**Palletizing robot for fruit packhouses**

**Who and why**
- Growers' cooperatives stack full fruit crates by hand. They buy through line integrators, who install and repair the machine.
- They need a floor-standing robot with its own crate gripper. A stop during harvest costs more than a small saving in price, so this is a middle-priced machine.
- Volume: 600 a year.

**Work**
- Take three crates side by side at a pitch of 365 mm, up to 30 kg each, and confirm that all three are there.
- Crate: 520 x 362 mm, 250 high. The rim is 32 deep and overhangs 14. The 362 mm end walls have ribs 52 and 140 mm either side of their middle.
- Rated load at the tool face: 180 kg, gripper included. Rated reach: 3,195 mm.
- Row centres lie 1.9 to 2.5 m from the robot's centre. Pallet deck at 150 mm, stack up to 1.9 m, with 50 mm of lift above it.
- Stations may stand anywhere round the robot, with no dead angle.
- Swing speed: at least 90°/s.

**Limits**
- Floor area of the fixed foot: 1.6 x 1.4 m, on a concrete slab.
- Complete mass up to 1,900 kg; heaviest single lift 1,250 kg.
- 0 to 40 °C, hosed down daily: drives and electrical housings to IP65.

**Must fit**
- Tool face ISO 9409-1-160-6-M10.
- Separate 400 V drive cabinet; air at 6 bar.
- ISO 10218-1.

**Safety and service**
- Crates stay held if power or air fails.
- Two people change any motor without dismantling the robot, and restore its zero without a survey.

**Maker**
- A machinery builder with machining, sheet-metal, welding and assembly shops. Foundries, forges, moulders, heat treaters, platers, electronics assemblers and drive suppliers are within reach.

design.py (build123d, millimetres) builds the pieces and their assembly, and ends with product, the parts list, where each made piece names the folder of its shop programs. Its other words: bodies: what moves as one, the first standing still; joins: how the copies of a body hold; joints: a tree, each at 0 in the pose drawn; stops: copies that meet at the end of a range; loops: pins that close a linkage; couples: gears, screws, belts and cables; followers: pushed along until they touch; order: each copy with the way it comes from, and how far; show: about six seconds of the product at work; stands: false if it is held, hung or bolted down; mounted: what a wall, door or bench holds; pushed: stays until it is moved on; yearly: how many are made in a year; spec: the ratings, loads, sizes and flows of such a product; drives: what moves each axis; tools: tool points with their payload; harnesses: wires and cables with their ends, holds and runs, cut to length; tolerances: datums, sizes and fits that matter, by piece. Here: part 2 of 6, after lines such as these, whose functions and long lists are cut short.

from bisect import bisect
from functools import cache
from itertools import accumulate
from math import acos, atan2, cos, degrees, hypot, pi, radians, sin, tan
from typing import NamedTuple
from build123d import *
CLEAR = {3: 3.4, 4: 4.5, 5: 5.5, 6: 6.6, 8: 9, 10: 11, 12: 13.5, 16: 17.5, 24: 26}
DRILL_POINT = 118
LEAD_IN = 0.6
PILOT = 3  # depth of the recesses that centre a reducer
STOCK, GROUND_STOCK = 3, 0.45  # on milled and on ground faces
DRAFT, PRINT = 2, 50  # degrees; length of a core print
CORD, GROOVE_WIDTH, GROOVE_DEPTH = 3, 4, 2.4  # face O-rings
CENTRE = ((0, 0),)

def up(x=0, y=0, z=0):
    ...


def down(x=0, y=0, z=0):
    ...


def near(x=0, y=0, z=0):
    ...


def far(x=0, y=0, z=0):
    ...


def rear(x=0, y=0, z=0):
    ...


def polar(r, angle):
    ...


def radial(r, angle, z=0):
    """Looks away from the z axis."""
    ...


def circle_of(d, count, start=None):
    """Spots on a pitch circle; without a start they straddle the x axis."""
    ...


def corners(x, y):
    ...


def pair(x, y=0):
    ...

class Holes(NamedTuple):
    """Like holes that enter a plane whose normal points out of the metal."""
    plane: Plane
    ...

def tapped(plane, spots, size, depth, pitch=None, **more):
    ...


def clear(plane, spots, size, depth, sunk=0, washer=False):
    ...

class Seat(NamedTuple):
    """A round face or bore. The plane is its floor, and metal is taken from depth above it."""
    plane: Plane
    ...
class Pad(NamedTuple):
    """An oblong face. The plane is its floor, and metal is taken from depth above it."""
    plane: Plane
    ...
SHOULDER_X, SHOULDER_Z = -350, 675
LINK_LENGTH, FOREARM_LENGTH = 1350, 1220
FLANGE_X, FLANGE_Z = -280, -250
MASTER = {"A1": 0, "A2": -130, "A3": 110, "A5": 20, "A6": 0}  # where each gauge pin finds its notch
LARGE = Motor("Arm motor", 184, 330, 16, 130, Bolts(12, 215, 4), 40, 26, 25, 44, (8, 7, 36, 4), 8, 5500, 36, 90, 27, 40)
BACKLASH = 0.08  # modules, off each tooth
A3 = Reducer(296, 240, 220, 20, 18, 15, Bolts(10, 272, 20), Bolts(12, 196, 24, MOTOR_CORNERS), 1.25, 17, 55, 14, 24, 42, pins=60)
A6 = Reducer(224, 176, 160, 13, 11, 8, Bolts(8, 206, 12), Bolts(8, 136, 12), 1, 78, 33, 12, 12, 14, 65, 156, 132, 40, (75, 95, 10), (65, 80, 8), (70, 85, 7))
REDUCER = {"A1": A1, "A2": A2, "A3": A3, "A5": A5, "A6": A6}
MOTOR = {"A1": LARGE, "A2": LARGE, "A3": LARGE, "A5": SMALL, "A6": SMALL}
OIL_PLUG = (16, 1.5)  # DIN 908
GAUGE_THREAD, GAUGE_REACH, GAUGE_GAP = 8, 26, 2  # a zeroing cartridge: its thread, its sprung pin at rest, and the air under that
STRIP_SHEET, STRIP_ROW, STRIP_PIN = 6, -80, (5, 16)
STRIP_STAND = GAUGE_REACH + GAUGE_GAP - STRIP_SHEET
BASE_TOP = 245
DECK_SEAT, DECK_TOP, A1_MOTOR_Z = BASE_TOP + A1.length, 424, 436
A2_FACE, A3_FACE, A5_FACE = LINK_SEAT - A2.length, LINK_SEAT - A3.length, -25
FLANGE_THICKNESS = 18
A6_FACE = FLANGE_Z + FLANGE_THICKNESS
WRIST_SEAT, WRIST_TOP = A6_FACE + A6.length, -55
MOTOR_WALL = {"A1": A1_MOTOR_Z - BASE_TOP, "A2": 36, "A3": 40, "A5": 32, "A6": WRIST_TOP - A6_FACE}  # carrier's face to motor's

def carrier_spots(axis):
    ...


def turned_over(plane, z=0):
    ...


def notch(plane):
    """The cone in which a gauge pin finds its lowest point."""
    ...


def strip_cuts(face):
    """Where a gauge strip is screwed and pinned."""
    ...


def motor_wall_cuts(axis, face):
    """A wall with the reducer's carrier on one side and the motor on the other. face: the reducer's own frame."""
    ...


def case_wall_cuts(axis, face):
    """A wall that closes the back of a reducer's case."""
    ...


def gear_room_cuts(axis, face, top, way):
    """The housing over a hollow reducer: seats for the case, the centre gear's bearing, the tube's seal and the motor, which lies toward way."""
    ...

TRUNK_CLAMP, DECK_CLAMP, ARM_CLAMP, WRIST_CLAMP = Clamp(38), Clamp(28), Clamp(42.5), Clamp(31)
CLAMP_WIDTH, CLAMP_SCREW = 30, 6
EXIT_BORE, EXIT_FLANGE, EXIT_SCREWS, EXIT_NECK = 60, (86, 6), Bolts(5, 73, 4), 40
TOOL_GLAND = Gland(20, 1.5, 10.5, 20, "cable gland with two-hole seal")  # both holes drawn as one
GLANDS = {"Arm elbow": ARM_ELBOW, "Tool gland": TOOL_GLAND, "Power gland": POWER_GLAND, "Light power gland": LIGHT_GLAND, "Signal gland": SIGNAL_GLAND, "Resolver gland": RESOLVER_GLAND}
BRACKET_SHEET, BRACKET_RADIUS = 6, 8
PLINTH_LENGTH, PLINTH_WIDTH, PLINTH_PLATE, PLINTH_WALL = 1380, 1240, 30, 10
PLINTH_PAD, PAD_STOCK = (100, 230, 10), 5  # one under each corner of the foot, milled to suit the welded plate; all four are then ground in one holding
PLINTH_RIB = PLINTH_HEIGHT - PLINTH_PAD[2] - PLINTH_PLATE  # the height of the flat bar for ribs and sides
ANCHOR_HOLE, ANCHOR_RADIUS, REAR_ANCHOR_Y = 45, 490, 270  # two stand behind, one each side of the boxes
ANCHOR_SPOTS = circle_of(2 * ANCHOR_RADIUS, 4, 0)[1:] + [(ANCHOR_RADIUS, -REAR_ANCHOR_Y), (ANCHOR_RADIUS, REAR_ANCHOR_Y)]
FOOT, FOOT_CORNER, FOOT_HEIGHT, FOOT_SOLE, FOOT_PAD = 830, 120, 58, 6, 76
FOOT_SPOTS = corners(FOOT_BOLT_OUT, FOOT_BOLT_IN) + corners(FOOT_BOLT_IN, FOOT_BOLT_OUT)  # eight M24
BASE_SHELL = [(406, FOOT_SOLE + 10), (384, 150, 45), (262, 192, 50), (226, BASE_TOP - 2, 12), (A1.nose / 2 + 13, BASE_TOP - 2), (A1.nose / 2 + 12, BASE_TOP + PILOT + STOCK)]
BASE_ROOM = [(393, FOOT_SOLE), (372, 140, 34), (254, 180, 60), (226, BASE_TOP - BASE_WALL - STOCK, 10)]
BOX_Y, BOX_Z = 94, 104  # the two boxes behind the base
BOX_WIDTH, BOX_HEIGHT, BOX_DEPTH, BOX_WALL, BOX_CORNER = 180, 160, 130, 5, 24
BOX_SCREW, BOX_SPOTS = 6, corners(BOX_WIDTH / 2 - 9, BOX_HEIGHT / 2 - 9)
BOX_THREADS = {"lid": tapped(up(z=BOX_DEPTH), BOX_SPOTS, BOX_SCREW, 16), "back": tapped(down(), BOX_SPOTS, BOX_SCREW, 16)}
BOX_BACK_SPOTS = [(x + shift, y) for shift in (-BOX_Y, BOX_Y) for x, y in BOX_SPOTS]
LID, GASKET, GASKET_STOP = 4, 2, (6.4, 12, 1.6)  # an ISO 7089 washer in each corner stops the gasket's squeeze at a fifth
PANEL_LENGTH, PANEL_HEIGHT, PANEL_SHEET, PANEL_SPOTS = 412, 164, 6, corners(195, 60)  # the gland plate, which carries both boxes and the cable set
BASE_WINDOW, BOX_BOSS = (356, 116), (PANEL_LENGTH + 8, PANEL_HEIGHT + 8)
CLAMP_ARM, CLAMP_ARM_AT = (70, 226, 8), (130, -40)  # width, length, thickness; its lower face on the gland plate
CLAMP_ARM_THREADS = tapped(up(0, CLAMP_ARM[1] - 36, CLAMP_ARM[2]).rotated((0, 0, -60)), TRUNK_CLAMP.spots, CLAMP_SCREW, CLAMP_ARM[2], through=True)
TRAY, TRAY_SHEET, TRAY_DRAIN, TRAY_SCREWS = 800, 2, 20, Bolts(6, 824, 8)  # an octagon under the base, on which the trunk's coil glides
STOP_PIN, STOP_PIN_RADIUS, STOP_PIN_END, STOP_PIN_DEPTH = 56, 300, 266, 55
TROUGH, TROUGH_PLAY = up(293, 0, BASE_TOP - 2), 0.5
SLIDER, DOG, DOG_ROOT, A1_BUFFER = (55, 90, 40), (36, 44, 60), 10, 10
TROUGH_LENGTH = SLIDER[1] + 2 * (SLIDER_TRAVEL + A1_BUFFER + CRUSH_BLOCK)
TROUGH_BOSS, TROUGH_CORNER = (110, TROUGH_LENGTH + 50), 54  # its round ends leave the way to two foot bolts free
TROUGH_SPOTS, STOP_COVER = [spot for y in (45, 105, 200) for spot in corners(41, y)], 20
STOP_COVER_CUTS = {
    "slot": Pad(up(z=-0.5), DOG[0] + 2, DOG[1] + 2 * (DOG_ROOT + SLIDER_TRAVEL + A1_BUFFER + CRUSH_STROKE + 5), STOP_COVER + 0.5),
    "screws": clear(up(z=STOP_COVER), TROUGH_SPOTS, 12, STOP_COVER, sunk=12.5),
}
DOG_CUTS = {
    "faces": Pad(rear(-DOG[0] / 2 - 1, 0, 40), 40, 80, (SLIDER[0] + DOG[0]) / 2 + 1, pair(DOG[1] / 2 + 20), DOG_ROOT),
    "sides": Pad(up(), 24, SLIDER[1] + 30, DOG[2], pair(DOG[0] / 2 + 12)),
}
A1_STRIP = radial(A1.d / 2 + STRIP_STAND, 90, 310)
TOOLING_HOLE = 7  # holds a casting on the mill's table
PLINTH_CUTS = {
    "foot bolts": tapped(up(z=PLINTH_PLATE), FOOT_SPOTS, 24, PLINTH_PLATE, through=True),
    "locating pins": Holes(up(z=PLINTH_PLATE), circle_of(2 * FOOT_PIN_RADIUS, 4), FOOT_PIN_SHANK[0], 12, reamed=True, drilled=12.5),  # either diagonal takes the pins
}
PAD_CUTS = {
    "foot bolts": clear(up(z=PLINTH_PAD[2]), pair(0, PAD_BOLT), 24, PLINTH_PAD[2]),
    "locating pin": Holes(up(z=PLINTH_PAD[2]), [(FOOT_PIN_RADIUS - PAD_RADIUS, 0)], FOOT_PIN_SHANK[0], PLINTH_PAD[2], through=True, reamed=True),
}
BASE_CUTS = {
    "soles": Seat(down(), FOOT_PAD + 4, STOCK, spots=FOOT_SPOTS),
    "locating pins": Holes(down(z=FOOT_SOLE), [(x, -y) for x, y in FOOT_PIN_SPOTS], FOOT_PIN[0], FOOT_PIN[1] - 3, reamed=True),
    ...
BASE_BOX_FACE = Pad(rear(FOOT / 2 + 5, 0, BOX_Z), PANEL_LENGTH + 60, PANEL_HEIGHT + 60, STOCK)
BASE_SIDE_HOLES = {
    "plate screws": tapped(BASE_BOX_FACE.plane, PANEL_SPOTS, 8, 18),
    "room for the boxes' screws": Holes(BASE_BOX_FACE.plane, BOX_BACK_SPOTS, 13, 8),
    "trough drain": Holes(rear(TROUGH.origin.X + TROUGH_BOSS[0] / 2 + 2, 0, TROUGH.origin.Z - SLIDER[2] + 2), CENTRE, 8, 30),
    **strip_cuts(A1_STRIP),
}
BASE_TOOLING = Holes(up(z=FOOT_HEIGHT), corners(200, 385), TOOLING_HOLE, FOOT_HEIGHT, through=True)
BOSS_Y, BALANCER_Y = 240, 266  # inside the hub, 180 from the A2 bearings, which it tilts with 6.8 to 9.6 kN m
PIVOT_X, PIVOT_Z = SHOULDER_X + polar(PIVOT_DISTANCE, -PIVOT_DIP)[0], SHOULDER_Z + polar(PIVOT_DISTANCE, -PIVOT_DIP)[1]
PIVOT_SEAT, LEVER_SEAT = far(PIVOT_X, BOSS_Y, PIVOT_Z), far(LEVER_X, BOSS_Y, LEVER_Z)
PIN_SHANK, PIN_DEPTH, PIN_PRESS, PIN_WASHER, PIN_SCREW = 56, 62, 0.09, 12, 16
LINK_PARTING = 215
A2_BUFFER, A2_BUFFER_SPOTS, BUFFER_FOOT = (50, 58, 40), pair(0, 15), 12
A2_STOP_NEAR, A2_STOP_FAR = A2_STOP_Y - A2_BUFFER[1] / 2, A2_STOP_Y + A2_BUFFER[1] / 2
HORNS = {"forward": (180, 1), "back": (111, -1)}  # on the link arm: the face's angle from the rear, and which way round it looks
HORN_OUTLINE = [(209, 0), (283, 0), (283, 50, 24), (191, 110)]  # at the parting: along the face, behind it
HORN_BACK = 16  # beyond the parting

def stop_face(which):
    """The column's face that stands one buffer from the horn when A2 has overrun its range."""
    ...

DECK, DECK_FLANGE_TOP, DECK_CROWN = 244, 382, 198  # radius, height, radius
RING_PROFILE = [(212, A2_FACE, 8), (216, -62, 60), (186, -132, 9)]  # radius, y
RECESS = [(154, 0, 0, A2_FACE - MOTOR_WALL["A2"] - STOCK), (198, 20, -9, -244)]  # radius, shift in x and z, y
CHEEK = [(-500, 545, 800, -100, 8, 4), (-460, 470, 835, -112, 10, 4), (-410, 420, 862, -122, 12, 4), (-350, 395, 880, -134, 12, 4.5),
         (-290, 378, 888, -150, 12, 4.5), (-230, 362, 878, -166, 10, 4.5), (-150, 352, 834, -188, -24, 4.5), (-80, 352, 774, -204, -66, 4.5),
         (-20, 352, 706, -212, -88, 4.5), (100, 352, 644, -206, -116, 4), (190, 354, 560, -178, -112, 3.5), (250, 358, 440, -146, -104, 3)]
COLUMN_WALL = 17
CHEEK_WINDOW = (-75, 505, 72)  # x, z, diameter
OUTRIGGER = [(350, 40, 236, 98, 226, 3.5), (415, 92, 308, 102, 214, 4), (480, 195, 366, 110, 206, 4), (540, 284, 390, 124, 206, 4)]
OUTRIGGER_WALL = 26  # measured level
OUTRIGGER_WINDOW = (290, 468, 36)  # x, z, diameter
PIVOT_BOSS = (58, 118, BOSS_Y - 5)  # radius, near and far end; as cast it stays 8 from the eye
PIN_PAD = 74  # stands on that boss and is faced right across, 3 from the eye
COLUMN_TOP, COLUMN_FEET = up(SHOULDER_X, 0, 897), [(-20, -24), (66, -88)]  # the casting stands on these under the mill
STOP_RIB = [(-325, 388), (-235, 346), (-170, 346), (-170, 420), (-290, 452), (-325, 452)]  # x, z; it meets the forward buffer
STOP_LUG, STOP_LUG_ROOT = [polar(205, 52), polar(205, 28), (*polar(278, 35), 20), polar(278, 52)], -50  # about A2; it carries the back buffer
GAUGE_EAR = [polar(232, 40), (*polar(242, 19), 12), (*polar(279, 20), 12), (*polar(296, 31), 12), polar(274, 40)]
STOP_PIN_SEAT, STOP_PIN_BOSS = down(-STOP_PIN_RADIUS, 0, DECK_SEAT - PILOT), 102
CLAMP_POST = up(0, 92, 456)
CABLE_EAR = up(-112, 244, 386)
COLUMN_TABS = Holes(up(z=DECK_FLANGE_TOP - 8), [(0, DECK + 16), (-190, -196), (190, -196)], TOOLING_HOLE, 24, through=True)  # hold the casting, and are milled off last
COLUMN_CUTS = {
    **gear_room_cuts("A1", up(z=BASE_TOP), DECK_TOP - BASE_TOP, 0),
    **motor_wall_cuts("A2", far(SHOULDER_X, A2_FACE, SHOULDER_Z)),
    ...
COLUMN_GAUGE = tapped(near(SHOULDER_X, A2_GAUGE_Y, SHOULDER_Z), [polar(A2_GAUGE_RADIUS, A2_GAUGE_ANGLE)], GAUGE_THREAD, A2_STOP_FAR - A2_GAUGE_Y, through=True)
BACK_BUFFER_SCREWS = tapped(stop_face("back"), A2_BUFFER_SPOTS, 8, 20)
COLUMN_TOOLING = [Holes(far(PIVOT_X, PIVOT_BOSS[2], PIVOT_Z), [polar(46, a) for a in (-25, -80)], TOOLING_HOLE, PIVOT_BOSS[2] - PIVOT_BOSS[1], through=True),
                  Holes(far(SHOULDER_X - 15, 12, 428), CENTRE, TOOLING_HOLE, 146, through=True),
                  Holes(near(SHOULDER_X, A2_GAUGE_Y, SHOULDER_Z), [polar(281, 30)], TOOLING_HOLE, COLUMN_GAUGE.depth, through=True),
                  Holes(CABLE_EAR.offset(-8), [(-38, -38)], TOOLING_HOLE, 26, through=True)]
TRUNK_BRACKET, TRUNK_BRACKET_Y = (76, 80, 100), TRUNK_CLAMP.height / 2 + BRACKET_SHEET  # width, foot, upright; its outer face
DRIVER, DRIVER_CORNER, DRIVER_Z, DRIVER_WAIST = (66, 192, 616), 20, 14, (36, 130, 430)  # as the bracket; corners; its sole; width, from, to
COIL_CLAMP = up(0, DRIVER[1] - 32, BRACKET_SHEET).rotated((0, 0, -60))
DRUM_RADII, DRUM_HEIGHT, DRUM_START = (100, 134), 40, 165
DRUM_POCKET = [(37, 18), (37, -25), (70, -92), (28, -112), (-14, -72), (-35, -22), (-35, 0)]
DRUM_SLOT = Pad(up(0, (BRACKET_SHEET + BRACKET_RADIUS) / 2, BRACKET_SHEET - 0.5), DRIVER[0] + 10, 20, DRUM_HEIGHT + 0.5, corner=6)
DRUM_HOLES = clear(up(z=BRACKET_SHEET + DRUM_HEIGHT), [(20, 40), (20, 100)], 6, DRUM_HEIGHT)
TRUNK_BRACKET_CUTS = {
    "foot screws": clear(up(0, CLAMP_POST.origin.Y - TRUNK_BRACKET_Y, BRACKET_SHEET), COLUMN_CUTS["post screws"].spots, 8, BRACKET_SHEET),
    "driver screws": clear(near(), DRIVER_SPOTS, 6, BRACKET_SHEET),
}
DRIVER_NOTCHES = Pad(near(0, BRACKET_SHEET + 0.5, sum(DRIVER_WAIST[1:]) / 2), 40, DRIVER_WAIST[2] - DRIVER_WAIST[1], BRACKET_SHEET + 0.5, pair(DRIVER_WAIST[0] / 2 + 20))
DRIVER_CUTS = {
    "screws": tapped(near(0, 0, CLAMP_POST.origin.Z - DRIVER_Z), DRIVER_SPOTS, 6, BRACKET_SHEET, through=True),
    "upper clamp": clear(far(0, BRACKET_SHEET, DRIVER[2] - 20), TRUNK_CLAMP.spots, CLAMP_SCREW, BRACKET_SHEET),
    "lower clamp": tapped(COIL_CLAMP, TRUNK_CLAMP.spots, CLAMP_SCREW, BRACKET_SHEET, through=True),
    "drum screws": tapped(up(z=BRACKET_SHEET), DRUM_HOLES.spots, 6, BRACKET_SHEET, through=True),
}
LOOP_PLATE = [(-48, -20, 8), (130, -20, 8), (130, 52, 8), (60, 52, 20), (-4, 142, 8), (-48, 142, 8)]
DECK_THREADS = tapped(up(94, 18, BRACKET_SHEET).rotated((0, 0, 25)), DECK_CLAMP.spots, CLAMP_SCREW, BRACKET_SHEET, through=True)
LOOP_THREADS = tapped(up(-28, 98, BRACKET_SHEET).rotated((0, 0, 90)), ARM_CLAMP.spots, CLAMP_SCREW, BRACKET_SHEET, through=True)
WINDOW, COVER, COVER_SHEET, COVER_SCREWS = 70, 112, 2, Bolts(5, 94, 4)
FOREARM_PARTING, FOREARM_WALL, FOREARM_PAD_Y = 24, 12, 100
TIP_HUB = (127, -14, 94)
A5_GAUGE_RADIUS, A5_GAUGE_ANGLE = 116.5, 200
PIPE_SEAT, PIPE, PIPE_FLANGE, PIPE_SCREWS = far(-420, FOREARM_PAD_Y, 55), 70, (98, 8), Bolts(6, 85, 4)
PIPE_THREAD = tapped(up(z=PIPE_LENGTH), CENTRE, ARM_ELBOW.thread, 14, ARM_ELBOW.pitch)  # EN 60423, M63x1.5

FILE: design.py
PIPE_BORE = PIPE_THREAD.core
PIPE_HOLES = clear(up(z=PIPE_FLANGE[1]), PIPE_SCREWS.spots, PIPE_SCREWS.size, PIPE_FLANGE[1])
WRIST_EXIT = far(-1005, FOREARM_PAD_Y, -8)
MOTOR_EXIT = near(-194, -104, 100)
EXITS = {"wrist": (WRIST_EXIT, 26), "motor": (MOTOR_EXIT, 40)}  # face, and depth through the wall
FOREARM_WINDOWS = [(-280, 10), (-820, 0)]
A3_GAUGE = Plane((0, 70, A3.d / 2 + GAUGE_GAP + GAUGE_REACH), (1, 0, 0), (0, tan(radians(DRAFT)), 1))  # on a cast pad over the reducer's case
FOREARM_GAUGE = tapped(A3_GAUGE, CENTRE, GAUGE_THREAD, 24, through=True)
FOREARM_DRAINS = [Holes(down(x, FOREARM_PARTING, z), CENTRE, 6, 22, through=True) for x, z in ((-130, -154), (-1120, -122))]
FOREARM_TOOLING = Holes(far(y=FOREARM_PAD_Y), [(-330, -96), (-250, 80), (-930, -50), (-930, 55)], TOOLING_HOLE, 210, through=True)
BLANKING_PLUG, BLANKING_Y = 8, [(-86, 93), (-87.5, 93), (-42.5, 93), (-43, 93)]  # they shut these holes flush: length; near and far face
TAIL_PLUG, TAIL_PLUG_SIZE = far(146, FOREARM_PAD_Y, 134), (32, 8)  # core plug, DIN 443
FOREARM_CUTS = {
    **motor_wall_cuts("A3", far(0, A3_FACE, 0)),
    **case_wall_cuts("A5", far(-FOREARM_LENGTH, A5_FACE, 0)),
    "A5 notch": notch(near(-FOREARM_LENGTH, TIP_HUB[1]))._replace(spots=[polar(A5_GAUGE_RADIUS, A5_GAUGE_ANGLE + MASTER["A5"])]),
    "pipe pad": Seat(PIPE_SEAT, PIPE_FLANGE[0] + 10, STOCK),
    "pipe bore": Seat(PIPE_SEAT.offset(-28), PIPE, 28, 0, 28),
    "pipe screws": tapped(PIPE_SEAT, PIPE_SCREWS.spots, PIPE_SCREWS.size, 26, through=True),
    "plug pad": Seat(TAIL_PLUG, TAIL_PLUG_SIZE[0] + 16, STOCK, 20),
    "plug bore": Seat(TAIL_PLUG.offset(-TAIL_PLUG_SIZE[1]), *TAIL_PLUG_SIZE, 20, TAIL_PLUG_SIZE[1]),
    **{f"{which} gland {name}": cut for which, (face, wall) in EXITS.items() for name, cut in {
        "pad": Seat(face, EXIT_FLANGE[0] + 8, STOCK),
        "bore": Seat(face.offset(-wall), EXIT_BORE, wall, 0, wall),
        "screws": tapped(face, EXIT_SCREWS.spots, EXIT_SCREWS.size, 12),
    }.items()},
    "cover pads": Seat(far(y=FOREARM_PAD_Y), COVER + 10, STOCK, WINDOW - 10, spots=[(x, -z) for x, z in FOREARM_WINDOWS]),
    "cover screws": tapped(far(y=FOREARM_PAD_Y), [(x + u, v - z) for x, z in FOREARM_WINDOWS for u, v in COVER_SCREWS.spots], COVER_SCREWS.size, 20, through=True),
}

# ---------------------------------------------------------------- Wrist

FLANGE, FLANGE_RECESS, TOOL_CIRCLE = 200, (100, 8), 160  # ISO 9409-1-160-6-M10
WRIST_RING, WRIST_DRUM, SCOOP_WALL, SCOOP_Y = 122, 121, 14, -124
SCOOP_KNEE = (-135, WRIST_SEAT + 2)  # where the floor starts to rise toward the ring
SCOOP_TRIM = [(-58, 130), (-62, 95), (-110, 30, 80), (SCOOP_Y - 1, -90)]  # y, z: the rim falls away toward the top
WRIST_BRACKET = (40, 62, 146)  # width, foot, upright
WRIST_CLAMP_AT = (-202, 78, 62)
WRIST_BRACKET_X = WRIST_CLAMP_AT[0] - WRIST_CLAMP.height / 2
WRIST_BRACKET_SPOTS = [(0, 34), (0, 52)]
WRIST_BRACKET_CUTS = {
    "foot screws": clear(up(z=BRACKET_SHEET), WRIST_BRACKET_SPOTS, 6, BRACKET_SHEET),
    "clamp screws": clear(Plane((0, 0, WRIST_CLAMP_AT[2] - WRIST_TOP), (0, 0, 1), (0, -1, 0)), WRIST_CLAMP.spots, CLAMP_SCREW, BRACKET_SHEET),
}
NOSE_SEAT = up(FLANGE_X - 100, 0, WRIST_TOP)
NOSE_SPOTS = pair(0, 16)
NOSE_PLATE = [(12, -30, 6), (12, 30, 6), (-104, 30, 6), (-104, -30, 6)]
REGULATOR_AT, REGULATOR_NECK, REGULATOR_SPOTS = (-72, 0), 32, [(-92, -18), (-92, 18)]
A6_STRIP = far(FLANGE_X, FLANGE / 2 + STRIP_STAND, FLANGE_Z + 10)
A5_GAUGE = near(y=TIP_HUB[1] - GAUGE_GAP - GAUGE_REACH)
A5_GAUGE_SPOTS = [polar(A5_GAUGE_RADIUS, A5_GAUGE_ANGLE)]
WRIST_CUTS = {
    "top face": Seat(up(FLANGE_X, 0, WRIST_TOP), 2 * WRIST_DRUM + 4, STOCK, A6.tube - 20),
    **gear_room_cuts("A6", up(FLANGE_X, 0, A6_FACE), WRIST_TOP - A6_FACE, -90),
    **motor_wall_cuts("A5", far(0, A5_FACE, 0)),
    "bracket screws": tapped(up(WRIST_BRACKET_X, WRIST_CLAMP_AT[1], WRIST_TOP).rotated((0, 0, 90)), WRIST_BRACKET_SPOTS, 6, 14),
    "nose screws": tapped(NOSE_SEAT, NOSE_SPOTS, 6, 14),
    "A6 oil plugs": tapped(up(FLANGE_X - 40, 58, WRIST_TOP), CENTRE, OIL_PLUG[0], 30, OIL_PLUG[1], through=True),
    "union screws": tapped(up(FLANGE_X, 0, WRIST_TOP), pair(54), 6, 14),
    "gauge seat": Seat(A5_GAUGE, 32, 20, spots=A5_GAUGE_SPOTS),
    "gauge": tapped(A5_GAUGE, A5_GAUGE_SPOTS, GAUGE_THREAD, A5_FACE - A5_GAUGE.origin.Y, through=True),
    "strip face": Seat(A6_STRIP, 80, STOCK, spots=[(0, STRIP_ROW)]),
    **strip_cuts(A6_STRIP),
}
TOOL_BOLTS, TOOL_PIN, TOOL_PIN_SPOT = circle_of(TOOL_CIRCLE, 6, 0), (10, 20), polar(TOOL_CIRCLE / 2, 30)
TOOL_PIN_POSITION = 0.025  # of its holes, so that it goes in together with a spigot
FLANGE_CUTS = {
    "carrier screws": clear(down(), carrier_spots("A6"), A6.carrier_bolts.size, FLANGE_THICKNESS, sunk=9),
    "tool screws": tapped(down(), TOOL_BOLTS, 10, FLANGE_THICKNESS + PILOT, through=True),
    "dowel": Holes(down(), [(TOOL_PIN_SPOT[0], -TOOL_PIN_SPOT[1])], TOOL_PIN[0], 11, reamed=True),
    "notch": notch(radial(FLANGE / 2, 90 - MASTER["A6"], A6_STRIP.origin.Z - FLANGE_Z)),
}

# ---------------------------------------------------------------- Gripper: z is measured from the tool flange

CRATES, CRATE_PITCH = 3, 365
CRATE_WIDTH, CRATE_LENGTH, CRATE_HEIGHT, CRATE_RIM, CRATE_LIP, CRATE_TOP = 362, 520, 250, 32, 14, -262
RIM_X = CRATE_WIDTH / 2 - 8  # the middle of a long rim, from the middle of its crate
SPACER, SPACER_BORE, SPACER_HEIGHT, SPACER_SPIGOT = 186, 84, 85, 6
MOUNT_LENGTH, MOUNT_WIDTH, MOUNT_THICKNESS = 470, 300, 20
FRAME_LENGTH, FRAME_WIDTH, SECTION_WIDTH, SECTION_HEIGHT = 1090, 550, 40, 80
SLOT, SLOT_LIP, SLOT_ROOM, SLOT_DEPTH = 8, 4.5, 20, 12.5  # T-slot, size 8 on a 40 grid
FRAME_TOP = -SPACER_HEIGHT - MOUNT_THICKNESS
FRAME_MIDDLE, FRAME_BOTTOM = FRAME_TOP - SECTION_HEIGHT / 2, FRAME_TOP - SECTION_HEIGHT
CROSS_LENGTH = FRAME_WIDTH - 2 * SECTION_WIDTH
INNER_X, END_X = 218, (FRAME_LENGTH - SECTION_WIDTH) / 2  # the inner members leave the rims in the sensors' view
CROSS_X = (-END_X, -INNER_X, INNER_X, END_X)
RAIL, RAIL_HEIGHT, RAIL_LENGTH, RAIL_PITCH = 20, 17.5, 540, 60  # profile rail, size 20
CARRIAGE_WIDTH, CARRIAGE_LENGTH, GUIDE_HEIGHT, CARRIAGE_Y, CARRIAGE_SPOTS = 44, 75, 30, 188, corners(16, 18)
JAW_LENGTH, JAW_TOP, JAW_BOTTOM, JAW_SHEET, JAW_STROKE = 1076, -188, -468, 4, 40
JAW_Y = FRAME_WIDTH / 2 - JAW_SHEET
JAW_SLOTS, JAW_SLOT_WIDTH, JAW_SLOT_BOTTOM, JAW_SLOT_TOPS = 11, 32, -438, (-328, -348)
CLAW_X = [(k - 2.5) * CRATE_PITCH / 2 for k in range(2 * CRATES)]
CLAW_WIDTH, CLAW_BACK, CLAW_REACH, CLAW_TOP, CLAW_BOTTOM = 64, 10, 23, -250, -320
CLAW_SPOTS = [(x, z) for x in (-21, 21) for z in (-264, -308)]
BEAM_LENGTH, BEAM_WIDTH, BEAM_THICKNESS = 1096, 120, 15
BEAM_TOP = FRAME_BOTTOM - GUIDE_HEIGHT
BEAM_SPOTS = [(x + u, BEAM_TOP - BEAM_THICKNESS / 2) for x in CLAW_X for u, _ in CLAW_SPOTS[::2]]
CYLINDER_SIDE, CYLINDER_LENGTH, CYLINDER_BORE, CYLINDER_ROD, CYLINDER_SPOTS = 96, 94, 80, 20, corners(36, 36)  # ISO 21287, 80 x 40
AIR_BAR, LEAST_BAR = 6, 5  # the supply, and where the pressure switch stops the robot
JAW_AREA = pi / 4 * (CYLINDER_BORE ** 2 - CYLINDER_ROD ** 2)  # a jaw shuts on the rod side
CYLINDER_Y, CYLINDER_Z, LUG_Y = 96, (FRAME_TOP + BEAM_TOP) / 2, 166
ANGLE_WIDTH, ANGLE_FOOT, ANGLE_WALL, CYLINDER_LEG, ROD_LEG = 100, 50, 10, 120, 100
ANGLE_AXIS = FRAME_TOP - CYLINDER_Z
ANGLE_SPOTS = [(-22, 32), (22, 32)]
VALVE_X, VALVE_SIZE, VALVE_SPOTS = 170, (120, 110, 42), pair(52)
SENSOR_SPOTS, SENSOR_EYE = [(RIM_X - CRATE_PITCH, 112), (-RIM_X, 60), (CRATE_PITCH - RIM_X, 126)], 14  # each looks at one crate's rim, 177 below
SWITCH_AT, SWITCH_SIZE, SWITCH_SPOTS, SWITCH_PORT = (-130, -114), (30, 60, 14), pair(0, 24), 8  # the pressure switch
PLATE_BOLTS, PLATE_PIN_SPOT = corners(*TOOL_PIN_SPOT), (0, TOOL_CIRCLE / 2)  # the mount plate's screws lie clear of the cylinders
SPACER_CUTS = {
    "tool screws": clear(down(z=-SPACER_HEIGHT), TOOL_BOLTS, 10, SPACER_HEIGHT, sunk=22, washer=True),  # M10x80: 15 in the steel flange, and 3 short of the A6 carrier
    "plate screws": tapped(down(z=-SPACER_HEIGHT), PLATE_BOLTS, 12, 30),
    "plate dowel": Holes(down(z=-SPACER_HEIGHT), [(0, -PLATE_PIN_SPOT[1])], TOOL_PIN[0], 10, reamed=True),
    "dowel": Holes(up(), [TOOL_PIN_SPOT], TOOL_PIN[0], 10, reamed=True),
    "gland face": Seat(near(0, -SPACER / 2 + 4, -58), 34, 4),
    "gland": tapped(near(0, -SPACER / 2 + 4, -58), CENTRE, TOOL_GLAND.thread, 14, TOOL_GLAND.pitch, drilled=52),
}
MOUNT_CUTS = {
    "spacer seat": Seat(up(z=-MOUNT_THICKNESS - 1), FLANGE_RECESS[0], MOUNT_THICKNESS + 1, 0, MOUNT_THICKNESS + 1),
    "plate screws": clear(up(), PLATE_BOLTS, 12, MOUNT_THICKNESS),
    "dowel": Holes(up(), [PLATE_PIN_SPOT], TOOL_PIN[0], MOUNT_THICKNESS, through=True, reamed=True),
    "frame screws": clear(up(), corners(INNER_X, 130) + corners(INNER_X, 80), 6, MOUNT_THICKNESS, sunk=11),
    "angle screws": tapped(up(), [(x, side * (CYLINDER_Y + y)) for side in (1, -1) for x, y in ANGLE_SPOTS], 8, MOUNT_THICKNESS, through=True),
    "valve screws": tapped(up(VALVE_X), VALVE_SPOTS, 5, MOUNT_THICKNESS, through=True),
    "switch screws": tapped(up(*SWITCH_AT), SWITCH_SPOTS, 5, MOUNT_THICKNESS, through=True),
    "sensor screws": tapped(up(), SENSOR_SPOTS, 5, MOUNT_THICKNESS, through=True),
    "sensor eyes": Holes(up(), [(x, y - SENSOR_EYE) for x, y in SENSOR_SPOTS], 11, MOUNT_THICKNESS, through=True),
}
SIDE_SCREWS = clear(far(y=SECTION_WIDTH / 2), [(x, z) for x in CROSS_X for _, z in pair(0, SECTION_HEIGHT / 4)], 8, SECTION_WIDTH, SLOT_DEPTH + 0.5, washer=True)  # seated on the solid core
CROSS_THREADS = [tapped(rear(CROSS_LENGTH / 2), pair(0, SECTION_HEIGHT / 4), 8, 24), tapped(turned_over(rear(-CROSS_LENGTH / 2)), pair(0, SECTION_HEIGHT / 4), 8, 24)]
RAIL_SCREWS = clear(up(z=RAIL_HEIGHT), [(0, RAIL_PITCH * k) for k in range(-4, 5)], 5, RAIL_HEIGHT, sunk=8.5)
BEAM_CUTS = {
    "carriage screws": clear(down(z=BEAM_TOP - BEAM_THICKNESS), [(x + u, v - CARRIAGE_Y) for x in (-END_X, END_X) for u, v in CARRIAGE_SPOTS], 5, BEAM_THICKNESS),
    "lug screws": tapped(up(0, LUG_Y, BEAM_TOP), ANGLE_SPOTS, 8, BEAM_THICKNESS, through=True),
    "jaw screws": tapped(far(y=JAW_Y), [(x, -z) for x, z in BEAM_SPOTS], 6, 16),
}
CLAW_THREADS = tapped(far(y=JAW_Y), [(x, -z) for x, z in CLAW_SPOTS], 6, CLAW_REACH, through=True)
ANGLE_SCREWS = clear(up(z=ANGLE_WALL), ANGLE_SPOTS, 8, ANGLE_WALL)
ANGLE_FACE = far(0, ANGLE_WALL, ANGLE_AXIS)
CYLINDER_ANGLE_CUTS = {"foot screws": ANGLE_SCREWS, "cylinder screws": clear(ANGLE_FACE, CYLINDER_SPOTS, 10, ANGLE_WALL), "rod way": Holes(ANGLE_FACE, CENTRE, CYLINDER_ROD + 4, ANGLE_WALL, through=True)}
ROD_ANGLE_CUTS = {"foot screws": ANGLE_SCREWS, "rod screw": clear(ANGLE_FACE, CENTRE, 12, ANGLE_WALL)}

# ---------------------------------------------------------------- Lids and board: z points out of the box

BOARD_LENGTH, BOARD_WIDTH, BOARD_THICKNESS, BOARD_Y, STANDOFF = 140, 96, 1.6, 12, 12
STANDOFF_HOLE, STANDOFF_THREAD = 4.2, tapped(up(z=STANDOFF), CENTRE, 3, 8)
BOARD_SPOTS = corners(BOARD_LENGTH / 2 - 5, BOARD_WIDTH / 2 - 5) + pair(0, BOARD_WIDTH / 2 - 5)
RESOLVER_PLUGS, DATA_PLUG = {axis: (26 * k - 52, 34) for k, axis in enumerate(REDUCER)}, (-18, -38)
DATA_NETS = ("+24V", "GND", "DATA_A", "DATA_B")
POWER_SOCKET, POWER_CUTOUT, POWER_SPOTS = (0, 8), (112, 35), corners(65, 16)  # size 24 B bulkhead housing
MODULE_X = {axis: 21 * k - 42 for k, axis in enumerate(REDUCER)}  # one module of contacts for each motor
MODULE_PINS = [(-4, y) for y in (-9, 0, 9)] + [(4, y) for y in (-9, -3, 3, 9)]  # 1 to 3 bear 40 A, the others 10 A
FRAME_EARTH = (52, 0)  # the terminal of the modules' frame
LID_PORTS = {"Signal socket": (-45, -44), "Air bulkhead": (45, -44)}
SOCKET_KEYS = {"A": (45,), "B": (20, 70)}  # the tool bus is A-coded, the resolver data B-coded
EARTH_SPOT, DATA_SPOT, PANEL_THREAD = (0, 60), (0, -54), (16, 1)
CONNECTOR_LID_CUTS = {
    "socket screws": tapped(up(*POWER_SOCKET, LID), POWER_SPOTS, 4, LID, through=True),
    "ports": tapped(up(z=LID), list(LID_PORTS.values()), PANEL_THREAD[0], LID, PANEL_THREAD[1], through=True),
    "earth stud": tapped(up(z=LID), [EARTH_SPOT], 6, LID, through=True),
}
RESOLVER_LID_CUTS = {
    "standoffs": Holes(up(0, BOARD_Y, LID), BOARD_SPOTS, STANDOFF_HOLE, LID, through=True),
    "port": tapped(up(z=LID), [DATA_SPOT], PANEL_THREAD[0], LID, PANEL_THREAD[1], through=True),
}
BOX_AT = {"Connector": -BOX_Y, "Resolver": BOX_Y}
BOX_GLANDS = {  # each cable leaves its box through a gland of its own, with room for a spanner between them
    "Connector": {**{f"{axis} feed": ("Power gland", (x, 34)) for axis, x in (("A1", -52), ("A2", 0), ("A3", 52))},
                  **{f"{axis} feed": ("Light power gland", (x, -12)) for axis, x in (("A5", 30), ("A6", 66))},
                  **{lead: ("Signal gland", (x, -12)) for lead, x in (("earth", -66), ("air", -36), ("bus", -6))}},
    "Resolver": {axis: ("Resolver gland", (31 * k - 62, 34)) for k, axis in enumerate(RESOLVER_PLUGS)},
}
# Every earth conductor has a way of its own in one bar, which is screwed to the bare zinc of the gland plate
EARTH_BAR, EARTH_BAR_THREADS = (124, 14, 19), tapped(up(BOX_AT["Connector"], -48, PANEL_SHEET), pair(55), 5, PANEL_SHEET, through=True)
EARTH_WAYS = {name: (11 * k - 38.5, 0) for k, name in enumerate(("link", "A1", "lid", "A2", "A5", "A3", "A6", "frame"))}
GLAND_PLATE_CUTS = [tapped(up(BOX_AT[box], 0, PANEL_SHEET), [spot], GLANDS[piece].thread, PANEL_SHEET, GLANDS[piece].pitch, through=True)
                    for box, glands in BOX_GLANDS.items() for piece, spot in glands.values()] + [EARTH_BAR_THREADS]


def resolver_nets(axis):
    return "EXC_P", "EXC_N", f"{axis}_SIN_P", f"{axis}_SIN_N", f"{axis}_COS_P", f"{axis}_COS_N", f"{axis}_TEMP", "GND", "SCREEN"


# ---------------------------------------------------------------- Ports and threads of bought units

CASE_NOTCHES = {"A1": (90 - MASTER["A1"], A1_STRIP.origin.Z - BASE_TOP), "A3": (-MASTER["A3"], A3_GAUGE.offset(-GAUGE_REACH - GAUGE_GAP).origin.Y - A3_FACE)}  # angle, height
SOCKET_BACK, EARTH_STUD = 18, 10
REGULATOR_IN, REGULATOR_OUT = 28, 60
REGULATOR_THREADS = tapped(up(), [(x - REGULATOR_AT[0], y) for x, y in REGULATOR_SPOTS], 6, 12)
SENSOR_SIZE, VALVE_FOOT = (20, 44, 14), 10
UNION, UNION_SHAFT, UNION_FOOT, UNION_TOP, UNION_BOTTOM, UNION_PORT = 54, 30, 20, 84, -20, 12  # the last: each port from the axis
VALVE_PORTS = {
    **{name: near(x, -VALVE_SIZE[1] / 2 - 6, z) for name, x, z in (("air", -36, 22), ("bus", -18, 22), ("open 2", 18, 22), ("shut 2", 0, 22), ("jaw 2", 36, 22), ("pressure", -27, 8), ("gauge", -9, 8))},
    **{name: far(x, VALVE_SIZE[1] / 2 + 6, z) for name, x, z in (("open 1", 0, 24), ("shut 1", -18, 24), ("jaw 1", 18, 24), ("crate 1", -25, 8), ("crate 2", -40, 8), ("crate 3", -10, 8))},
}
CARRIAGE_THREADS = tapped(up(z=GUIDE_HEIGHT), CARRIAGE_SPOTS, 5, 7.5)

AIR_PISTON, CYLINDER_PORTS = (-74, -60), (-81, -9, -43)  # ports: open, shut, position sensor
CYLINDER_THREADS = tapped(up(), CYLINDER_SPOTS, 10, 18)
ROD_END_THREAD = tapped(up(z=LUG_Y - CYLINDER_Y), CENTRE, 12, 20)

# ================================================================ Sketches and features


def outline(points):
    """A polygon. A third number on a point rounds that corner."""
    with BuildSketch() as sketch:
        Polygon(*[p[:2] for p in points], align=None)
        for x, y, radius in (p for p in points if len(p) > 2):
            fillet(sketch.vertices().sort_by_distance((x, y))[0], radius)
    return sketch.sketch


def disc(d, spots=CENTRE):
    with BuildSketch() as sketch, Locations(*spots):
        Circle(d / 2)
    return sketch.sketch


def oblong(length, width, radius=0, spots=CENTRE):
    with BuildSketch() as sketch, Locations(*spots):
        RectangleRounded(length, width, radius) if radius else Rectangle(length, width)
    return sketch.sketch


def hexagon(across_flats):
    with BuildSketch() as sketch:
        RegularPolygon(across_flats / 2, 6, major_radius=False)
    return sketch.sketch


def gear(module, teeth, start=0):
    """Involute teeth of 20 degrees, the first at the start angle."""
    pitch = module * teeth / 2
    base, root, tip = pitch * cos(radians(20)), pitch - 1.25 * module, pitch + module
    low = max(base, root)

    def flank(r, middle, side):
        roll = acos(min(base / r, 1))
        half = (pi / 2 - BACKLASH) / teeth + tan(radians(20)) - radians(20) - tan(roll) + roll
        return polar(r, middle + side * degrees(half))

    edges = []
    for k in range(teeth):
        middle = start + 360 * k / teeth
        for side in (-1, 1):
            edges.append(Edge.make_three_point_arc(*(flank(r, middle, side) for r in (low, (low + tip) / 2, tip))))
            if low > root:
                edges.append(Edge.make_line(flank(root, middle, side), flank(low, middle, side)))
        edges.append(Edge.make_line(flank(tip, middle, -1), flank(tip, middle, 1)))
        edges.append(Edge.make_line(flank(root, middle, 1), flank(root, middle + 360 / teeth, -1)))
    return Face(Wire.combine(edges)[0])


def turn(points, plane=Plane.XY, mode=Mode.ADD):
    """Revolves a profile of (radius, z) about the plane's normal."""
    revolve(Plane(plane.origin, plane.x_dir, -plane.y_dir) * outline(points), Axis(plane.origin, plane.z_dir), mode=mode)


def ring(inner, outer, z0, z1, edge=0):
    """The profile of a ring or, with no bore, a disc; its edges are chamfered."""
    a, b = inner / 2, outer / 2
    if not edge:
        return [(a, z0), (b, z0), (b, z1), (a, z1)]
    outside = [(b - edge, z0), (b, z0 + edge), (b, z1 - edge), (b - edge, z1)]
    return outside + ([(a + edge, z1), (a, z1 - edge), (a, z0 + edge), (a + edge, z0)] if a else [(0, z1), (0, z0)])


def boss(sketch, plane, depth, stock=0, draft=DRAFT, mode=Mode.ADD):
    """A cast boss whose top, less its stock, is the plane; it widens downward."""
    for face in sketch.faces():
        extrude(plane.offset(stock) * face, -(depth + stock), taper=-draft, mode=mode)


def hole_profile(h):
    core, bottom = h.core / 2, h.core_depth + h.through
    points = [(0, 0.5), (h.sink[0] / 2, 0.5), (h.sink[0] / 2, -h.sink[1]), (h.d / 2, -h.sink[1])] if h.sink[0] else [(0, 0.5), (h.d / 2, 0.5)]
    if h.through:
        return points + [(h.d / 2, -bottom), (0, -bottom)]
    if bottom > h.depth:
        points += [(h.d / 2, -h.depth), (core, -h.depth)]
    return points + [(core, -bottom), (0, -bottom - core / tan(radians(DRILL_POINT / 2)))]


def seat_profile(s):
    a, b, top = s.inner / 2, s.d / 2, s.depth + 0.5
    wall = [(b, s.mouth - LEAD_IN), (b + LEAD_IN, s.mouth), (b + LEAD_IN, top)] if s.mouth else [(b, top)]
    return [(a, 0), (b, 0), *wall, (a, top)]


def cutter(cut):
    """What one hole, seat or pad takes away, about its own origin."""
    with BuildPart() as part:
        if isinstance(cut, Pad):
            extrude(oblong(cut.length, cut.width, cut.corner), cut.depth + 0.5)
        else:
            turn(seat_profile(cut) if isinstance(cut, Seat) else hole_profile(cut))
    return part.part


def machine(*cuts):
    for cut in cuts:
        tool = cutter(cut)
        with Locations(*[cut.plane.location * Pos(x, y) for x, y in cut.spots]):
            add(tool, mode=Mode.SUBTRACT)


def o_ring_groove(bore, plane):
    middle = bore + CORD
    turn(ring(middle - GROOVE_WIDTH, middle + GROOVE_WIDTH, -GROOVE_DEPTH, 0), plane, Mode.SUBTRACT)


def section(row, parting, along):
    """A link's outline at one row. Fullness 2 is an ellipse, 6 nearly square. Both halves lean in from the parting by one and a half times the draft."""
    at, u0, u1, y0, y1, fullness, crease = (*row, 0)[:7]
    middle, half, mid = (u0 + u1) / 2, (u1 - u0) / 2, (y0 + y1) / 2 if parting is None else parting
    across, station = (Vector(0, 0, 1), Vector(at, 0, 0)) if along == Axis.X else (Vector(1, 0, 0), Vector(0, 0, at))
    edges = []
    for high, ridge in ((y0 - mid, -crease), (y1 - mid, 0)):
        lean = tan(radians(1.5 * DRAFT)) * abs(high)
        shape = [(cos(k * pi / 400) ** (2 / fullness) * (k < 200), sin(k * pi / 400) ** (2 / fullness)) for k in range(201)]
        for side in (1, -1):
            fine = [station + across * (middle + side * (half - lean * r) * u) + Vector(0, mid + r * (high - ridge * u), 0) for u, r in shape]
            run = [0, *accumulate((b - a).length for a, b in zip(fine, fine[1:]))]
            spots = [(bisect(run, s := run[-1] * k / 7) - 1, s) for k in range(1, 7)]
            points = [fine[0], *(fine[i] + (fine[i + 1] - fine[i]) * ((s - run[i]) / (run[i + 1] - run[i])) for i, s in spots), fine[-1]]
            ways = [across * (-side * lean) + Vector(0, high - ridge, 0), across * (-side * half) + Vector(0, ridge, 0)]
            edges.append(Edge.make_spline(points, [w.normalized() * run[-1] / 7 for w in ways], parameters=list(range(8)), scale=False))
    return Wire([edges[0], edges[1].reversed(), edges[3], edges[2].reversed()])


def even(rows, count):
    """Rows at even steps, on curves that pass through the given ones and never overshoot them."""
    steps = [hypot(b[0] - a[0], max(abs(v - u) for u, v in zip(a[1:5], b[1:5]))) for a, b in zip(rows, rows[1:])]
    rates = [[(v - u) / h for u, v in zip(a, b)] for a, b, h in zip(rows, rows[1:], steps)]
    slopes = [rates[0], *([2 * p * q / (p + q) if p * q > 0 else 0 for p, q in zip(a, b)] for a, b in zip(rates, rates[1:])), rates[-1]]
    for i in range(count):
        s, k = i * sum(steps) / (count - 1), 0
        while k < len(steps) - 1 and s > steps[k]:
            s, k = s - steps[k], k + 1
        t, h = s / steps[k], steps[k]
        yield [(1 + 2 * t) * (1 - t) ** 2 * a + t * (1 - t) ** 2 * h * p + t * t * (3 - 2 * t) * b + t * t * (t - 1) * h * q
               for a, b, p, q in zip(rows[k], rows[k + 1], slopes[k], slopes[k + 1])]


def skin(rows, along, parting=None, wall=0):
    """The smooth solid through the rows or, with a wall, the room inside it."""
    rows = [(r[0], r[1] + wall, r[2] - wall, r[3] + wall, r[4] - wall, *r[5:]) for r in rows]
    return Solid.make_loft([section(row, parting, along) for row in even(rows, 2 * len(rows) + 2)])


def cast_and_machine(outside, core, *cuts):
    with BuildPart() as part:
        add(outside)
        add(core, mode=Mode.SUBTRACT)
        machine(*cuts)
    return part.part


def plate(blank, thickness, *cuts):
    with BuildPart() as part:
        extrude(blank, thickness)
        machine(*cuts)
    return part.part


# ================================================================ Plinth and base


def plinth_blank():
    return oblong(PLINTH_LENGTH, PLINTH_WIDTH) - disc(ANCHOR_HOLE, ANCHOR_SPOTS)


def make_plinth_plate():
    return plate(plinth_blank(), PLINTH_PLATE, *PLINTH_CUTS.values())


def make_plinth_side():
    return plate(oblong(PLINTH_LENGTH, PLINTH_WALL), PLINTH_RIB)


def make_plinth_rib():
    return plate(oblong(PLINTH_WIDTH - 2 * PLINTH_WALL, PLINTH_WALL), PLINTH_RIB)


def make_plinth_pad():
    return plate(oblong(*PLINTH_PAD[:2]), PLINTH_PAD[2], *PAD_CUTS.values())


@cache
def base_outside():
    with BuildPart() as part:
        extrude(up(z=FOOT_SOLE) * oblong(FOOT, FOOT, FOOT_CORNER), FOOT_HEIGHT - FOOT_SOLE, taper=2 * DRAFT)
        fillet(part.edges().group_by(Axis.Z)[-1], 10)
        turn([(0, BASE_SHELL[0][1]), *BASE_SHELL, (0, BASE_SHELL[-1][1])])
        boss(disc(FOOT_PAD, FOOT_SPOTS), down(), FOOT_SOLE + 1, STOCK)
        extrude(BASE_BOX_FACE.plane.offset(STOCK) * oblong(*BOX_BOSS, 10), -190)
        boss(oblong(*TROUGH_BOSS, TROUGH_CORNER), TROUGH, 60, STOCK)
        boss(oblong(SLIDER[0] - 2 * STOCK, TROUGH_LENGTH - 2 * STOCK, 10), TROUGH, SLIDER[2] - STOCK, STOCK, -DRAFT, Mode.SUBTRACT)
        boss(oblong(64, 50, 8), up(0, A1_STRIP.origin.Y + STOCK - 25, BASE_TOP - 3), 50)
    return part.part


@cache
def base_core():
    with BuildPart() as part:
        top = BASE_TOP + 40
        turn([(0, FOOT_SOLE), *BASE_ROOM, (52, BASE_ROOM[-1][1], 10), (47, top), (0, top)])
        extrude(BASE_BOX_FACE.plane.offset(10) * oblong(*BASE_WINDOW, 16), -200)
    return part.part


def make_base():
    return cast_and_machine(base_outside(), base_core(), *BASE_CUTS.values(), BASE_BOX_FACE, *BASE_SIDE_HOLES.values(), BASE_TOOLING)


def make_trailing_stop():
    with BuildPart() as part:
        extrude(up(z=DOG[2]) * oblong(*SLIDER[:2]), -SLIDER[2] - DOG[2])
        machine(*DOG_CUTS.values())
    return part.part


def stop_cover_blank():
    return oblong(*TROUGH_BOSS, TROUGH_CORNER)


def make_stop_cover():
    return plate(stop_cover_blank(), STOP_COVER, *STOP_COVER_CUTS.values())


def stop_pin_profile():
    return ring(0, STOP_PIN + PIN_PRESS, -STOP_PIN_DEPTH, STOP_PIN_SEAT.origin.Z - STOP_PIN_END, 1.5)


def make_stop_pin():
    with BuildPart() as part:
        turn(stop_pin_profile())
    return part.part


def box_opening():
    x, y = BOX_WIDTH / 2 - BOX_WALL, BOX_HEIGHT / 2 - BOX_WALL
    quarter = [(x, y - BOX_CORNER), (x - BOX_CORNER, y)]
    half = quarter + [(-u, v) for u, v in quarter[::-1]]
    return half + [(-u, -v) for u, v in half]


def box_rim():
    x, y = BOX_WIDTH / 2, BOX_HEIGHT / 2
    half = [(x, y - 3), (x - 3, y), (3 - x, y), (-x, y - 3)]
    return half + [(-u, -v) for u, v in half]


def make_junction_box():
    """A length of hollow aluminium section: one for the connectors, one for the resolver board."""
    return plate(outline(box_rim()) - outline(box_opening()), BOX_DEPTH, *BOX_THREADS.values())


def lid_blank():
    return outline(box_rim()) - disc(CLEAR[BOX_SCREW], BOX_SPOTS)


def gasket_blank():
    return outline(box_rim()) - outline(box_opening()) - disc(GASKET_STOP[1], BOX_SPOTS)


def make_box_gasket():
    return plate(gasket_blank(), GASKET)


def connector_lid_blank():
    return lid_blank() - oblong(*POWER_CUTOUT, 2, [POWER_SOCKET])


def make_connector_lid():
    return plate(connector_lid_blank(), LID, *CONNECTOR_LID_CUTS.values())


def make_resolver_lid():
    return plate(lid_blank(), LID, *RESOLVER_LID_CUTS.values())


def gland_plate_blank():
    return oblong(PANEL_LENGTH, PANEL_HEIGHT, 6) - disc(CLEAR[8], PANEL_SPOTS) - disc(CLEAR[BOX_SCREW], BOX_BACK_SPOTS)


def make_gland_plate():
    return plate(gland_plate_blank(), PANEL_SHEET, *GLAND_PLATE_CUTS)


def make_clamp_arm():
    width, length, thickness = CLAMP_ARM
    return plate(oblong(width, length, 0, [(0, length / 2)]), thickness, CLAMP_ARM_THREADS)


def tray_blank():
    octagon = outline([(*spot, 20) for spot in circle_of(TRAY / cos(pi / 8), 8)])
    return octagon - disc(CLEAR[TRAY_SCREWS.size], TRAY_SCREWS.spots) - disc(TRAY_DRAIN)


def make_coil_tray():
    return plate(tray_blank(), TRAY_SHEET)


def make_resolver_board():
    return plate(oblong(BOARD_LENGTH, BOARD_WIDTH) - disc(3.2, BOARD_SPOTS), BOARD_THICKNESS)


# ================================================================ Column


def carrier_boss(axis, face, depth):
    boss(disc(REDUCER[axis].nose + 22), face.offset(PILOT), depth, STOCK)


def gear_room(axis, face, top, motor):
    """The oil room over a hollow reducer, the way for its cable tube, and the well for the motor's pinion."""
    r, m = REDUCER[axis], MOTOR[axis]
    well, pinion = m.spigot / 2 - STOCK, r.module * (r.pinion + 2) / 2 + 5
    for radius, floor in ((well, min(r.length + 3 * r.case_bolts.size + 8, r.bearing_z - 2)), (pinion, r.wheel_z - m.end_screw - 4)):
        turn([(0, floor - MOTOR_WALL[axis]), (radius, floor - MOTOR_WALL[axis], 4), (radius, 20), (0, 20)], motor)
    radius, ceiling, bottom, way = r.nose / 2 + 4, r.bearing_z + 2, r.length - 30, r.tube / 2 - 3
    turn([(0, bottom), (radius + 1, bottom), (radius, ceiling, 4), (way, ceiling), (way, top + 20), (0, top + 20)], face)


def column_stops():
    """The rib and the lug that stop A2, and the ear for its gauge."""
    shoulder = near(SHOULDER_X, A2_STOP_FAR, SHOULDER_Z)
    with BuildPart() as part:
        extrude(near(y=A2_STOP_FAR) * outline(STOP_RIB), A2_STOP_FAR - A2_STOP_NEAR)
        extrude(shoulder * outline(STOP_LUG), A2_STOP_FAR - STOP_LUG_ROOT)
        extrude(shoulder * outline(GAUGE_EAR), COLUMN_GAUGE.depth)
        for which in HORNS:
            extrude(stop_face(which) * oblong(160, 400), A2_BUFFER[2], mode=Mode.SUBTRACT)
    return part.part


@cache
def column_outside():
    with BuildPart() as part:
        under = DECK_SEAT - PILOT - STOCK
        turn([(0, under), (DECK, under), (DECK, DECK_FLANGE_TOP, 10), (DECK_CROWN + 16, DECK_FLANGE_TOP, 8), (DECK_CROWN, DECK_TOP, 16), (0, DECK_TOP)])
        boss(oblong(LARGE.side + 4, LARGE.side + 4, 28), COLUMN_CUTS["A1 motor seat"].plane, A1_MOTOR_Z - DECK_SEAT - 4, STOCK)
        add(skin(CHEEK, Axis.X))
        turn([(0, RING_PROFILE[0][1]), *RING_PROFILE, (0, RING_PROFILE[-1][1])], far(SHOULDER_X, 0, SHOULDER_Z))
        carrier_boss("A2", far(SHOULDER_X, A2_FACE, SHOULDER_Z), 10)
        loft([near(SHOULDER_X + x, y, SHOULDER_Z + z) * disc(2 * r) for r, x, z, y in RECESS], mode=Mode.SUBTRACT)
        add(skin(OUTRIGGER, Axis.Z))
        r, y0, y1 = PIVOT_BOSS
        turn(bored([(r, y0, 14), (r, y1), (PIN_PAD / 2, y1, 3), (PIN_PAD / 2, BOSS_Y + STOCK)]), far(PIVOT_X, 0, PIVOT_Z))
        add(column_stops())
        extrude(STOP_PIN_SEAT.offset(STOCK) * oblong(STOP_PIN_BOSS + 90, STOP_PIN_BOSS, STOP_PIN_BOSS / 2 - 1, [(45, 0)]), -STOP_PIN_DEPTH - 17)
        boss(oblong(80, 36, 10), CLAMP_POST, 45, STOCK)
        extrude(CABLE_EAR.offset(-8) * oblong(92, 110, 14, [(0, -31)]), -26)
        boss(oblong(84, 40, 10), CABLE_EAR, 12, STOCK)
        boss(disc(22, COLUMN_FEET), COLUMN_TOP, 17, draft=30)
        extrude(COLUMN_TABS.plane * oblong(48, 68, 10, [(x, 0.94 * y) for x, y in COLUMN_TABS.spots]), -COLUMN_TABS.depth)
    return part.part


@cache
def column_core():
    with BuildPart() as part:
        add(skin(CHEEK[2:-1], Axis.X, wall=COLUMN_WALL))
        add(skin(OUTRIGGER[1:], Axis.Z, wall=OUTRIGGER_WALL))
        loft([near(SHOULDER_X + x, y, SHOULDER_Z + z) * disc(2 * (r + COLUMN_WALL)) for r, x, z, y in ((*RECESS[0][:3], 0), RECESS[1])], mode=Mode.SUBTRACT)
        extrude(near(SHOULDER_X, 0, SHOULDER_Z + 150) * oblong(250, 300), 250, mode=Mode.SUBTRACT)
        turn([(0, 300), (DECK + 2, 300), (DECK + 2, DECK_FLANGE_TOP + 6, 10), (DECK_CROWN + 4, DECK_FLANGE_TOP + 6, 8), (DECK_CROWN - 4, DECK_TOP - 8, 16), (0, DECK_TOP - 8)], mode=Mode.SUBTRACT)
        turn(ring(0, PIN_SHANK + 40, PIVOT_BOSS[1] - BOSS_Y, 0), PIVOT_SEAT, Mode.SUBTRACT)
        boss(disc(PIN_SHANK - 2 * STOCK), PIVOT_SEAT, PIN_DEPTH - STOCK, STOCK + 1, -DRAFT)
        turn(ring(0, STOP_PIN - 2 * STOCK, STOCK - STOP_PIN_DEPTH, 20), STOP_PIN_SEAT)
        extrude(near(OUTRIGGER_WINDOW[0], 160, OUTRIGGER_WINDOW[1]) * disc(OUTRIGGER_WINDOW[2]), 60)
        extrude(near(CHEEK_WINDOW[0], -20, CHEEK_WINDOW[1]) * disc(CHEEK_WINDOW[2]), 220)
        gear_room("A1", up(z=BASE_TOP), DECK_TOP - BASE_TOP, COLUMN_CUTS["A1 motor seat"].plane)
        turn(ring(0, LARGE.spigot - 2 * STOCK, -60, 40), far(SHOULDER_X, 0, SHOULDER_Z))
    return part.part


def make_column():
    return cast_and_machine(column_outside(), column_core(), *COLUMN_CUTS.values(), COLUMN_GAUGE, BACK_BUFFER_SCREWS, *COLUMN_TOOLING)


def bent_bracket(size, *cuts):
    """An angle of sheet. The foot lies on z = 0 toward +y, and the upright's outer face is y = 0."""
    (width, foot, upright), t = size, BRACKET_SHEET
    with BuildPart() as part:
        extrude(rear(-width / 2) * outline([(0, 0, BRACKET_RADIUS + t), (foot, 0), (foot, t), (t, t, BRACKET_RADIUS), (t, upright), (0, upright)]), width)
        machine(*cuts)
    return part.part


def make_trunk_bracket():
    return bent_bracket(TRUNK_BRACKET, *TRUNK_BRACKET_CUTS.values())


def make_trunk_driver():
    with BuildPart() as part:
        add(bent_bracket(DRIVER, DRIVER_NOTCHES, *DRIVER_CUTS.values()))
        fillet(part.edges().filter_by(Axis.Z).group_by(Axis.Y)[-1] + part.edges().filter_by(Axis.Y).group_by(Axis.Z)[-1], DRIVER_CORNER)
    return part.part


def drum_outline():
    inner, outer = DRUM_RADII
    back = TRUNK_CLAMP.bore / 2 + 2 * inner
    with BuildSketch(COIL_CLAMP) as sketch:
        with BuildLine():
            first, second = CenterArc((back - inner, CLAMP_WIDTH / 2), inner, 0, DRUM_START), CenterArc((back - outer, 0), outer, 180, 180)
            FilletPolyline(first @ 1, *DRUM_POCKET, radius=16)
            Line(first @ 0, second @ 1)
            RadiusArc(second @ 0, DRUM_POCKET[-1], 8)
        make_face()
    return sketch.sketch


def make_coil_drum():
    return plate(drum_outline(), DRUM_HEIGHT, DRUM_SLOT, DRUM_HOLES)


def loop_plate_blank():
    return outline(LOOP_PLATE) - disc(CLEAR[8], COLUMN_CUTS["ear screws"].spots)


def make_loop_plate():
    return plate(loop_plate_blank(), BRACKET_SHEET, DECK_THREADS, LOOP_THREADS)


# ================================================================ Link arm and forearm


def hub(plane, radius, y0, y1, parting):
    slope = tan(radians(DRAFT))
    turn([(0, y0), (radius - slope * (parting - y0), y0, 5), (radius, parting), (radius - slope * (y1 - parting), y1, 5), (0, y1)], plane)


def dish(plane, y_floor, floor, y_rim, rim, blend=4):
    """A cast recess in a hub, from the radius at its floor to that at its rim."""
    turn([(0, y_floor), (floor, y_floor, blend), (rim, y_rim), (0, y_rim)], plane, Mode.SUBTRACT)


def core_print(plane, d, inside):
    """The core's way out through a wall: d across at the plane, and narrower outward."""
    slope = tan(radians(DRAFT))
    turn([(0, -inside), (d / 2 + slope * inside, -inside), (d / 2 - slope * PRINT, PRINT), (0, PRINT)], plane)


def horn(angle, sense, points=HORN_OUTLINE, tip=A2_STOP_NEAR, z=0):
    root = near(0, LINK_PARTING, z) * (Rot(0, 0, angle) * outline([(r, -sense * t, *blend) for r, t, *blend in points][::-sense]))
    with BuildPart() as part:
        extrude(root, LINK_PARTING - tip, taper=DRAFT)
        extrude(root, -HORN_BACK, taper=30)
    return part.part
